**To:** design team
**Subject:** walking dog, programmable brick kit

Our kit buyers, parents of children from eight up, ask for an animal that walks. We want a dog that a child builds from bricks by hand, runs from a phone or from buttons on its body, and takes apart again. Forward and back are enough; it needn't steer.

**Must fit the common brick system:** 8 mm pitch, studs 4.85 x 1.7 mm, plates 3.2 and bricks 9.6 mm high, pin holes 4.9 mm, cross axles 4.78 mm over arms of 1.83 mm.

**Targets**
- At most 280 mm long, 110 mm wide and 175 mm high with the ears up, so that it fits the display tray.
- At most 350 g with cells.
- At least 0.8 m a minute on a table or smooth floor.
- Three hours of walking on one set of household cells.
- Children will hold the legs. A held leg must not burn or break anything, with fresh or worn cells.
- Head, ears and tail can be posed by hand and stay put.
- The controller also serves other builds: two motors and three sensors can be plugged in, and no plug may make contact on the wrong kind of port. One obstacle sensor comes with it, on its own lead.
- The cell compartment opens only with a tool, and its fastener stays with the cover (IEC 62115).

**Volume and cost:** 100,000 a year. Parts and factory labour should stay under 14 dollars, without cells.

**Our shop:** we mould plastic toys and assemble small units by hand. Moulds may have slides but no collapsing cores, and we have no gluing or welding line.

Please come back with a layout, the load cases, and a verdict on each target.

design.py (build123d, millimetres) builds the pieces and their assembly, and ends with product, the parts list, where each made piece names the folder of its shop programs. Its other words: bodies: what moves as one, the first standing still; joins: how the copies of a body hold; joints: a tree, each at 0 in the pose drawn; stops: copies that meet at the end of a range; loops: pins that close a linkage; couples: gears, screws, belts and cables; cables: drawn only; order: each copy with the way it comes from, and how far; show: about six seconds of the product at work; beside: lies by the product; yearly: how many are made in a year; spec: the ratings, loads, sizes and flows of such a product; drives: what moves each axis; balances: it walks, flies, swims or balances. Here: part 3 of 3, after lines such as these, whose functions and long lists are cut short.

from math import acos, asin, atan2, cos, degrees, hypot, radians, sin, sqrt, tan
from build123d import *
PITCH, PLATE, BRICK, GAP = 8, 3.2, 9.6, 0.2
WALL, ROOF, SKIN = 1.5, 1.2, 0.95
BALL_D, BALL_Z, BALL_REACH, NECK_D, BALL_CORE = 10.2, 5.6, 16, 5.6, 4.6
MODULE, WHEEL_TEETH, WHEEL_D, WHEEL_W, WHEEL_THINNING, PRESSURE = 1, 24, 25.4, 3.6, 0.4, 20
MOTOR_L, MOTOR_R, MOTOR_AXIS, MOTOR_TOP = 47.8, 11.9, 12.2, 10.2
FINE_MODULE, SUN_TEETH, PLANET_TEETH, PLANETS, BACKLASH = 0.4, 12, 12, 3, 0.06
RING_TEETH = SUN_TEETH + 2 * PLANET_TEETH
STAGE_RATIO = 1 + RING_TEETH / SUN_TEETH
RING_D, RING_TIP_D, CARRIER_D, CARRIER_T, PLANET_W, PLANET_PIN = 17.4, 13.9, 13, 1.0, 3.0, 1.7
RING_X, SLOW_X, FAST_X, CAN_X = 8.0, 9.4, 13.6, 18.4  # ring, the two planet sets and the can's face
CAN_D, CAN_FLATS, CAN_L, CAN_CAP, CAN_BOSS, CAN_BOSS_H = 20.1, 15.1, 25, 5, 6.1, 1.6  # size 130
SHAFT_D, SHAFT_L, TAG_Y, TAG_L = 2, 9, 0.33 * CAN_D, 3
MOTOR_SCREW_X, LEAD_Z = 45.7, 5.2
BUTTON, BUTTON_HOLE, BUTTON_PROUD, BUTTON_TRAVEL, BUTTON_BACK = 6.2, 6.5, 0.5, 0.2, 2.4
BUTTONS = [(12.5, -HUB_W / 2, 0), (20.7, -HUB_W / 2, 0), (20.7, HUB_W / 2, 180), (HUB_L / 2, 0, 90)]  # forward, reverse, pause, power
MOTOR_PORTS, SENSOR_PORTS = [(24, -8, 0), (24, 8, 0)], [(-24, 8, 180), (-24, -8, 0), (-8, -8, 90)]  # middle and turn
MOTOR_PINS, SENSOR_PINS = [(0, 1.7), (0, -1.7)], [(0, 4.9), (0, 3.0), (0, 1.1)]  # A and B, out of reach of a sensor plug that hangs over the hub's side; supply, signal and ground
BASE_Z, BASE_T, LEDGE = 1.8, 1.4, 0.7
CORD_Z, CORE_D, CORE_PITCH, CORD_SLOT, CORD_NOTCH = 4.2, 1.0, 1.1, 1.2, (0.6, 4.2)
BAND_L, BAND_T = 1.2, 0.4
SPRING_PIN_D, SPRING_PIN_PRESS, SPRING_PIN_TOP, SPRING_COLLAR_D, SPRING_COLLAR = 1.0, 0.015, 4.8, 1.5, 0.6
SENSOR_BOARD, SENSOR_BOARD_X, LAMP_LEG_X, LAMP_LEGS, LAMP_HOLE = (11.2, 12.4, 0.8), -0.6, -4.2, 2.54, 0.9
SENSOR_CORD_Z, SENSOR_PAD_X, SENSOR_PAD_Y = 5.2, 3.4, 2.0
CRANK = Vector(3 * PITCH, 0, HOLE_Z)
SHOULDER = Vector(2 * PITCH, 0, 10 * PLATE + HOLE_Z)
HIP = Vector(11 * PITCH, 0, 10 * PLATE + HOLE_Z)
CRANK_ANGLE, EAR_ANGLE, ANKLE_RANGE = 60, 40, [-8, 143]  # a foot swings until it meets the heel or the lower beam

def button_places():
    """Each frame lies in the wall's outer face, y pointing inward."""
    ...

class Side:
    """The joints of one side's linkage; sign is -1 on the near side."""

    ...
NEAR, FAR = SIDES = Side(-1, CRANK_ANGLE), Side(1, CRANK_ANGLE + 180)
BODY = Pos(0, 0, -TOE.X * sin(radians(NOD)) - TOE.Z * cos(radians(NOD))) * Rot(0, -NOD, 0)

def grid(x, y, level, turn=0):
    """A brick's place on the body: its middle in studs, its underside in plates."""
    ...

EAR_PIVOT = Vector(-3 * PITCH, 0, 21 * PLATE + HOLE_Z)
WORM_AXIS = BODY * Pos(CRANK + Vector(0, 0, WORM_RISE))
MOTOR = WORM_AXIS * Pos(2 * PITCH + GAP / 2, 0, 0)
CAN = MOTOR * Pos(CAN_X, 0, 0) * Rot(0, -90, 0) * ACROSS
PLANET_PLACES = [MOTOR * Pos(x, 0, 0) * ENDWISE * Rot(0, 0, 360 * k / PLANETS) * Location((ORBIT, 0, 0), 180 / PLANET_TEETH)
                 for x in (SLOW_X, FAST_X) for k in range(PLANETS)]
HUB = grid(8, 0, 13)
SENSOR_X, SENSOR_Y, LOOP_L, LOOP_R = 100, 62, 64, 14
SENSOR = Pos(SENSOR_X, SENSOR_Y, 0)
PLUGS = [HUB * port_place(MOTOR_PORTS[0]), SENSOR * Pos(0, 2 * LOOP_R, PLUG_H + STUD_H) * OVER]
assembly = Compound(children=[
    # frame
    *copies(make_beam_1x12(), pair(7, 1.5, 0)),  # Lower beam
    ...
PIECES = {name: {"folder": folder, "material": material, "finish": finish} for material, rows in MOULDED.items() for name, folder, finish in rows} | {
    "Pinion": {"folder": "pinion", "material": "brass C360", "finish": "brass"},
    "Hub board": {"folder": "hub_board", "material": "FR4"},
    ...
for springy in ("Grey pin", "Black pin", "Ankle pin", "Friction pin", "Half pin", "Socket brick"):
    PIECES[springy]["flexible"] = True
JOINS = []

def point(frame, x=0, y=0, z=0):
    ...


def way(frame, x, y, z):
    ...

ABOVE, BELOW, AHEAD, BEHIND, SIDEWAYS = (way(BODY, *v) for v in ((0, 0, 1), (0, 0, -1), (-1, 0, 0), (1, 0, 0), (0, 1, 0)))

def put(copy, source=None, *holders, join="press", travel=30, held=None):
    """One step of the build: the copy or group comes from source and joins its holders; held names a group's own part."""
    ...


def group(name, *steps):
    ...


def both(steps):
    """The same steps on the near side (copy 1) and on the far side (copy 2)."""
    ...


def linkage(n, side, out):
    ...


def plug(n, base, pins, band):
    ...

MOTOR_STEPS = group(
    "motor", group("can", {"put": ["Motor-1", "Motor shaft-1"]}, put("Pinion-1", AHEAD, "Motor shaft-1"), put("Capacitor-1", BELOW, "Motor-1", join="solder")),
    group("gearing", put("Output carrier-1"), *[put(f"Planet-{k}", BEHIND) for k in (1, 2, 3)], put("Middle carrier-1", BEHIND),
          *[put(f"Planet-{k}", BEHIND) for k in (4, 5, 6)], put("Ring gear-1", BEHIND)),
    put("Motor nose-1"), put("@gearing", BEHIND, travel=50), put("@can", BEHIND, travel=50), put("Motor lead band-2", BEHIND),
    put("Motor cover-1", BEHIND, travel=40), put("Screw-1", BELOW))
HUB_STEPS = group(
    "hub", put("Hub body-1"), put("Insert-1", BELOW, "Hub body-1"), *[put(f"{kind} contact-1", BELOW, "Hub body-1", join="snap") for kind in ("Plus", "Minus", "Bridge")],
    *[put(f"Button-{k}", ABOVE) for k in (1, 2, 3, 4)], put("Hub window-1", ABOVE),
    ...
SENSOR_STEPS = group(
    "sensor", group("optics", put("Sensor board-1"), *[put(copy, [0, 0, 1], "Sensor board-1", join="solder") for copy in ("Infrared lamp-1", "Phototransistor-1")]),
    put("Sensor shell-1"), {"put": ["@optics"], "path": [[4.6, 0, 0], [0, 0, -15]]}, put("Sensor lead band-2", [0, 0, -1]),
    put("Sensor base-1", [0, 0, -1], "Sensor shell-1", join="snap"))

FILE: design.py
HEAD_STEPS = group(
    "head", put("Holed plate 2x6-1"), put("Jaw plate-1", BELOW, "Holed plate 2x6-1"),
    *[put(copy, ABOVE, "Holed plate 2x6-1") for copy in ("Yellow brick 2x4-1", "Yellow brick 2x4-2", "Socket brick-2")],
    put("Holed plate 2x4-3", ABOVE, "Yellow brick 2x4-2"), put("Plate 1x2-5", ABOVE, "Socket brick-2"),
    *both(lambda n, side, out: [put(f"Nose-{n}", ABOVE, "Yellow brick 2x4-1"), put(f"Bracket-{n}", ABOVE, "Yellow brick 2x4-1"),
                                put(f"Eye-{n}", out, f"Bracket-{n}"), put(f"Ear beam-{n}", ABOVE, "Holed plate 2x4-3")]),
    *[put(copy, ABOVE, "Bracket-1", "Bracket-2") for copy in ("Low slope-3", "Yellow brick 1x2-1")],
    put("Yellow brick 1x2-2", ABOVE, "Plate 1x2-5"), put("Black brick-2", ABOVE, "Holed plate 2x4-3"),
    put("Holed plate 2x4-4", ABOVE, "Ear beam-1", "Ear beam-2", "Black brick-2"),
    *both(lambda n, side, out: [put(f"Half pin-{n}", out), put(f"Curved slope-{n}", out, f"Half pin-{n}")]))
ORDER = [
    MOTOR_STEPS, HUB_STEPS, SENSOR_STEPS, HEAD_STEPS,
    plug(1, "Plug base-1", (1, 2), "Motor lead band-1"), plug(2, "Sensor plug base-1", (3, 4, 5), "Sensor lead band-1"),
    group("worm box", put("Gearbox-1"), put("Worm-1", BELOW), put("Worm axle-1", BEHIND, "Worm-1", travel=45), put("Bush-1", AHEAD, "Worm axle-1")),
    put("@motor"), put("@worm box", AHEAD, "Output carrier-1", held="Worm axle-1"),
    *both(lambda n, side, out: [
        put(f"Short beam-{n}", BELOW, "Motor nose-1"), *[put(f"Friction pin-{2 * n - k}", out, f"Short beam-{n}", join="snap") for k in (1, 0)],
        *[put(f"Half pin-{2 * n + k}", out, "Gearbox-1") for k in (1, 2)], group(f"flank {n}", put(f"Lower beam-{n}"), put(f"Panel-{n}", ABOVE, f"Lower beam-{n}")),
        put(f"@flank {n}", out, f"Friction pin-{2 * n - 1}", f"Friction pin-{2 * n}", f"Half pin-{2 * n + 1}", f"Half pin-{2 * n + 2}", join="snap", held=f"Lower beam-{n}")]),
    put("Worm wheel-1", BELOW), put("Crank axle-1", SIDEWAYS, "Worm wheel-1", travel=60),
    *both(lambda n, side, out: [
        put(f"Short beam-{n + 2}", ABOVE, f"Lower beam-{n}"), put(f"Yellow inverted slope-{n}", ABOVE, f"Short beam-{n + 2}"),
        put(f"Azure brick 1x2-{n}", ABOVE, f"Short beam-{n + 2}"), put(f"Plate 1x4-{n}", ABOVE, f"Yellow inverted slope-{n}", f"Azure brick 1x2-{n}"),
        put(f"Azure brick 1x2-{n + 2}", ABOVE, f"Lower beam-{n}"), put(f"Azure brick 1x2-{n + 4}", ABOVE, f"Azure brick 1x2-{n + 2}"),
        put(f"Plate 1x2-{n}", ABOVE, f"Azure brick 1x2-{n + 4}"), put(f"Upper beam-{n}", ABOVE, f"Plate 1x4-{n}", f"Plate 1x2-{n}", f"Panel-{n}"),
        put(f"Lime inverted slope-{n}", BELOW, f"Upper beam-{n}")]),
    *[put(f"Holed plate 2x4-{k}", ABOVE, "Upper beam-1", "Upper beam-2") for k in (1, 2)],
    group("tie", put("Short beam-5"), *[put(f"Friction pin-{k}", SIDEWAYS, "Short beam-5", join="snap") for k in (5, 6)], put("Plate 1x2-6", BELOW, "Short beam-5")),
    {"put": ["@tie"], "path": [[0, -PITCH, 0], way(BODY, 0, 0, 30)]},
    group("rump", put("Frame plate-1"), put("Plate 1x2-3", BELOW, "Frame plate-1"), put("Ball brick-2", BELOW, "Plate 1x2-3")),
    put("@rump", ABOVE, "Upper beam-1", "Upper beam-2", "Short beam-5", held="Frame plate-1"), put("Plate 1x4-3", BELOW, "Plate 1x2-6", "Ball brick-2"),
    put("Lime brick-1", ABOVE, "Frame plate-1"), put("Rack-1", ABOVE, "Lime brick-1"),
    put("@hub", ABOVE, "Upper beam-1", "Upper beam-2", "Short beam-5", held="Hub door-1"),
    put("Black brick-1", ABOVE, "Holed plate 2x4-2"), put("Ball brick-1", ABOVE, "Black brick-1"),
    *both(lambda n, side, out: [
        put(f"Lime slope-{n}", ABOVE, "Holed plate 2x4-1"), put(f"Azure brick 1x2-{n + 6}", ABOVE, "Holed plate 2x4-2"),
        put(f"Yellow slope-{n}", ABOVE, f"Lime slope-{n}", f"Azure brick 1x2-{n + 6}"), put(f"Low slope-{n}", ABOVE, f"Yellow slope-{n}", "Ball brick-1"),
        put(f"Yellow slope-{n + 2}", ABOVE, "Frame plate-1")]),
    put("@plug 1", ABOVE, "Hub top-1", held="Plug shell-1"), put("Azure tile-1", ABOVE, "Frame plate-1"), put("Arch-1", ABOVE, "Hub top-1"),
    *both(linkage),
    group("tail", put("Socket brick-1"), put("Plate 1x2-4", ABOVE, "Socket brick-1"), put("Tail tip-1", ABOVE, "Socket brick-1", "Plate 1x2-4")),
    put("@tail", BEHIND, "Ball brick-2", join="snap", held="Socket brick-1"), put("@head", AHEAD, "Ball brick-1", join="snap", held="Socket brick-2", travel=60),
    put("@sensor", [0, 0, 1]), put("@plug 2", [0, 0, 1])]
JOINS += [[f"Friction pin-{k}", "Upper beam-2", "snap"] for k in (5, 6)]

# ---------------------------------------------------------------- how it moves
BODIES = {
    "frame": [],
    "rotor": ["Motor shaft-1", "Pinion-1"],
    "middle carrier": ["Middle carrier-1"],
    "worm": ["Output carrier-1", "Worm axle-1", "Worm-1", "Bush-1"],
    **{f"planet {k}": [f"Planet-{k}"] for k in range(1, 2 * PLANETS + 1)},
    "crank": ["Crank axle-1", "Worm wheel-1", "Pulley-1", "Pulley-2", "Pulley-3", "Pulley-4", "Grey pin-1", "Grey pin-4"],
    "head": ["Socket brick-2", "Holed plate 2x6-1", "Jaw plate-1", "Holed plate 2x4-3", "Holed plate 2x4-4", "Plate 1x2-5", "Low slope-3", "Black brick-2",
             *[f"{name}-{n}" for name in ("Yellow brick 2x4", "Yellow brick 1x2", "Nose", "Bracket", "Eye", "Ear beam") for n in (1, 2)]],
    "tail": ["Socket brick-1", "Plate 1x2-4", "Tail tip-1"],
    **{f"button {k}": [f"Button-{k}", f"Switch stem-{k}"] for k in range(1, len(BUTTONS) + 1)},
}


def hinge(name, on, moves, frame, axis=SIDEWAYS, **more):
    return {"name": name, "type": "hinge", "on": on, "moves": moves, "at": point(frame), "axis": axis, **more}


JOINTS = [
    hinge("crank", "frame", "crank", BODY * Pos(CRANK)),
    hinge("worm", "frame", "worm", WORM_AXIS, BEHIND),
    hinge("middle carrier", "frame", "middle carrier", MOTOR * Pos(FAST_X, 0, 0), BEHIND),
    hinge("rotor", "frame", "rotor", CAN, BEHIND),
    *[hinge(f"planet {k}", "worm" if k <= PLANETS else "middle carrier", f"planet {k}", place * Pos(0, 0, PLANET_W / 2), BEHIND) for k, place in enumerate(PLANET_PLACES, 1)],
    {"name": "neck", "type": "ball", "on": "frame", "moves": "head", "at": point(grid(3, 0, 17), -BALL_REACH, 0, BALL_Z), "axis": AHEAD,
     "range": {"tilt": [-25, 25], "lean": [-100, 34], "turn": [-110, 110]}, "holds_by": ["Socket brick-2", "Ball brick-1"]},
    {"name": "tail", "type": "ball", "on": "frame", "moves": "tail", "at": point(grid(16, 0, 9), BALL_REACH, 0, BALL_Z), "axis": BEHIND,
     "range": {"tilt": [-25, 25], "lean": [-100, 100], "turn": [-180, 180]}, "holds_by": ["Socket brick-1", "Ball brick-2"]},
    *[{"name": f"button {k}", "type": "slide", "on": "frame", "moves": f"button {k}", "at": point(HUB * place), "axis": way(HUB * place, 0, 1, 0), "range": [0, BUTTON_TRAVEL]}
      for k, place in enumerate(button_places(), 1)],
]
LOOPS, STOPS = [], [{"joint": f"button {k}", "at": BUTTON_TRAVEL, "between": [f"Switch stem-{k}", f"Switch-{k}"]} for k in range(1, len(BUTTONS) + 1)]
for n, (hand, side) in enumerate(zip(("left", "right"), SIDES), 1):
    BODIES |= {
        f"{hand} front leg": [f"Leg beam-{n}", f"Curved slope-{n + 2}", f"Yellow inverted slope-{n + 2}"],
        f"{hand} foot": [f"Holed plate 2x6-{n + 1}", f"Lug-{2 * n - 1}", f"Lug-{2 * n}", f"Ankle pin-{n}"],
        f"{hand} angle beam": [f"Angle beam-{n}", f"Grey pin-{3 * n - 1}", f"Grey pin-{3 * n}"],
        f"{hand} link": [f"Link-{n}"],
        f"{hand} hind leg": [f"Plate 1x10-{n}", f"Peg brick-{2 * n - 1}", f"Peg brick-{2 * n}", f"Azure brick 1x4-{n}", f"Azure brick 2x4-{n}", f"Grey tile-{n}", f"Rack-{n + 1}"],
        f"{hand} ear": [f"Curved slope-{n}", f"Half pin-{n}"]}
    JOINTS += [
        hinge(f"{hand} crank pin", "crank", f"{hand} front leg", side.at(side.crank_pin, 3.5)),
        hinge(f"{hand} shoulder", "frame", f"{hand} angle beam", side.at(SHOULDER, 2.5)),
        hinge(f"{hand} hip", "frame", f"{hand} hind leg", side.at(HIP, 1.5)),
        hinge(f"{hand} knee", f"{hand} hind leg", f"{hand} link", side.at(side.knee, 3.5)),
        hinge(f"{hand} ankle", f"{hand} front leg", f"{hand} foot", side.at(side.ankle, 3.5), range=ANKLE_RANGE, holds_by="load"),  # the foot hangs free, and the floor sets it
        hinge(f"{hand} ear", "head", f"{hand} ear", side.at(EAR_PIVOT, 1.5), holds_by=[f"Half pin-{n}", f"Ear beam-{n}"])]
    LOOPS += [{"between": [f"{hand} front leg", f"{hand} angle beam"], "at": point(side.at(side.elbow, 3.5)), "axis": SIDEWAYS},
              {"between": [f"{hand} link", f"{hand} angle beam"], "at": point(side.at(side.corner, 3.5)), "axis": SIDEWAYS}]

COUPLES = [
    {"follows": "crank", "drive": "worm", "ratio": -1 / WHEEL_TEETH, "between": ["Worm wheel-1", "Worm-1"]},
    {"follows": "middle carrier", "drive": "worm", "ratio": STAGE_RATIO, "between": ["Middle carrier-1", "Planet-1"], "planet": True},
    {"follows": "rotor", "drive": "middle carrier", "ratio": STAGE_RATIO, "between": ["Pinion-1", "Planet-4"], "planet": True},
    *[{"follows": f"planet {k}", "drive": "worm" if k <= PLANETS else "middle carrier", "ratio": -RING_TEETH / PLANET_TEETH,
       "between": [f"Planet-{k}", "Ring gear-1"], "planet": True} for k in range(1, 2 * PLANETS + 1)]]
RATIO, EFFICIENCY = STAGE_RATIO ** 2, 0.85 ** 2  # at the motor's socket; the worm adds 24:1, for 47 rpm free, 41 walking, and 0.2 N m at the stalled crank
MOTOR_RATED, MOTOR_STALL, MOTOR_RPM = 0.0006, 0.0022, 18000  # N m, N m on two cells, rpm without load


def core(route, y, pin, plug):
    """One core of a flat lead: along its route, through the plug's slot and band, to the tail of a spring pin."""
    pin_x, pin_y = pin
    route = route + [(plug, at, (-1, 0, 0)) for at in ((PITCH + 2, y, CORD_Z), (PITCH - 3, y, CORD_Z), (pin_x + SPRING_PIN_D / 2, pin_y, CORD_Z))]
    return {"d": CORE_D, "finish": "black rubber", "through": [["frame", point(frame, *at), way(frame, *along)] for frame, at, along in route]}


def motor_core(sign, pin):
    """Back between the beams and up through the frame plate"""
    y, aside = sign * CORE_PITCH / 2, MOTOR_PORTS[0][1] / 2
    return core([(MOTOR, (CAN_X + CAN_L + 1, sign * TAG_Y, 1), (0, -sign * 0.5, 1)), (MOTOR, (MOTOR_L - ROOF - BAND_L, y, LEAD_Z), (1, 0, 0)),
                 (MOTOR, (MOTOR_L + 1, y, LEAD_Z), (1, 0, 0)), (MOTOR, (MOTOR_L + 1.5 * PITCH, aside + y, LEAD_Z + 1), (1, 0, 0.3)),
                 *[(BODY, (13.5 * PITCH, aside + y, level * PLATE), (0, 0, 1)) for level in (13, 20)]], y, pin, PLUGS[0])


def sensor_core(sign, pin):
    y, top, floor = sign * CORE_PITCH, BASE_Z + BASE_T + SENSOR_BOARD[2], CORE_D / 2 + 0.1
    return core([(SENSOR, (SENSOR_PAD_X, sign * SENSOR_PAD_Y, top), (1, 0, 0.6)), *[(SENSOR, (x, y, SENSOR_CORD_Z), (1, 0, 0)) for x in (PITCH, 2 * PITCH)],
                 (SENSOR, (LOOP_L, y, floor), (1, 0, 0)), (SENSOR, (LOOP_L + LOOP_R - y, LOOP_R, floor), (0, 1, 0)),
                 (SENSOR, (LOOP_L, 2 * LOOP_R - y, floor), (-1, 0, 0))], y, pin, PLUGS[1])


# Supply: two AA cells in series, 3 V, 0.4 A walking and 1.7 A stalled at most, through the leaf contacts, a common resettable fuse (holds 1.5 A, trips at 3 A) and a reverse-cell transistor.
# Rails: VBAT, 3 V, feeds both MOSFET bridges; +3V3, 150 mA from the step-up converter, feeds the Bluetooth controller, the lamps and VPORT;
#   VPORT, 3.3 V, passes the port switch (a transistor) and a resettable fuse (holds 0.1 A), and feeds the three sensor ports.
# Motor: the port's own resettable fuse (holds 0.75 A, trips at 1.5 A) > bridge of AO3401A and AO3400A (4 A) > motor port 1, pins A and B > two cores of 0.2 mm2 > the motor's tags. No brake, no encoder.
# Stall: the controller reads a 0.1 ohm shunt under each bridge and cuts that bridge after half a second over 0.7 A; a stall still draws 0.9 A from cells worn to 2 V.
#   Without the program, a comparator on each shunt (70 mV, filter of 2.4 s, fed from +3V3) latches its bridge in the state of a reset until the power button clears it.
# Sensor: any sensor port, 15 mA > three cores; each port's signal has an analogue input of its own. The keys keep the motor off these ports.
# Stop: pause makes the controller ground both legs of each bridge, as their gate resistors do in a reset. Power also opens the port switch, and the controller sleeps: about 20 uA in all.
CABLES = [*map(motor_core, (1, -1), MOTOR_PINS), *map(sensor_core, (1, 0, -1), SENSOR_PINS)]


def stride(turned_by):
    """The worm and the two ankles after the crank has turned so far."""
    level = lambda side: Side(side.sign, side.crank_angle + turned_by).front_angle - side.front_angle
    ankles = {f"{hand} ankle": round(max(level(side), ANKLE_RANGE[0]), 1) for hand, side in zip(("left", "right"), SIDES)}
    return {"move": {"worm": turned_by * WHEEL_TEETH, **ankles}, "seconds": 0.3, "steady": True}


SHOW = [{"move": {"button 1": BUTTON_TRAVEL}, "seconds": 0.2}, {"move": {"button 1": 0}, "seconds": 0.2}, *[stride(45 * k) for k in range(1, 17)],
        {"move": {"left ear": 30, "right ear": 30, "neck.tilt": 15, "tail.tilt": 20}, "seconds": 1}]

product = {
    "name": "Programmable building-block walking dog",
    "yearly": 100000,
    "pieces": PIECES,
    "bodies": BODIES,
    "joins": JOINS,
    "joints": JOINTS,
    "stops": STOPS,
    "loops": LOOPS,
    "couples": COUPLES,
    "drives": [{"joint": "worm", "by": ["Motor-1", "Motor shaft-1"], "rated": round(MOTOR_RATED * RATIO * EFFICIENCY, 4),
                "peak": round(MOTOR_STALL * RATIO * EFFICIENCY, 3), "speed": round(6 * MOTOR_RPM / RATIO), "brake": False}],
    "balances": True,
    "beside": ["Sensor shell-1", "Plug shell-2"],
    "cables": CABLES,
    "order": ORDER,
    "show": SHOW,
    "spec": {"grams": 285, "volts": 3, "watts": 5},
}
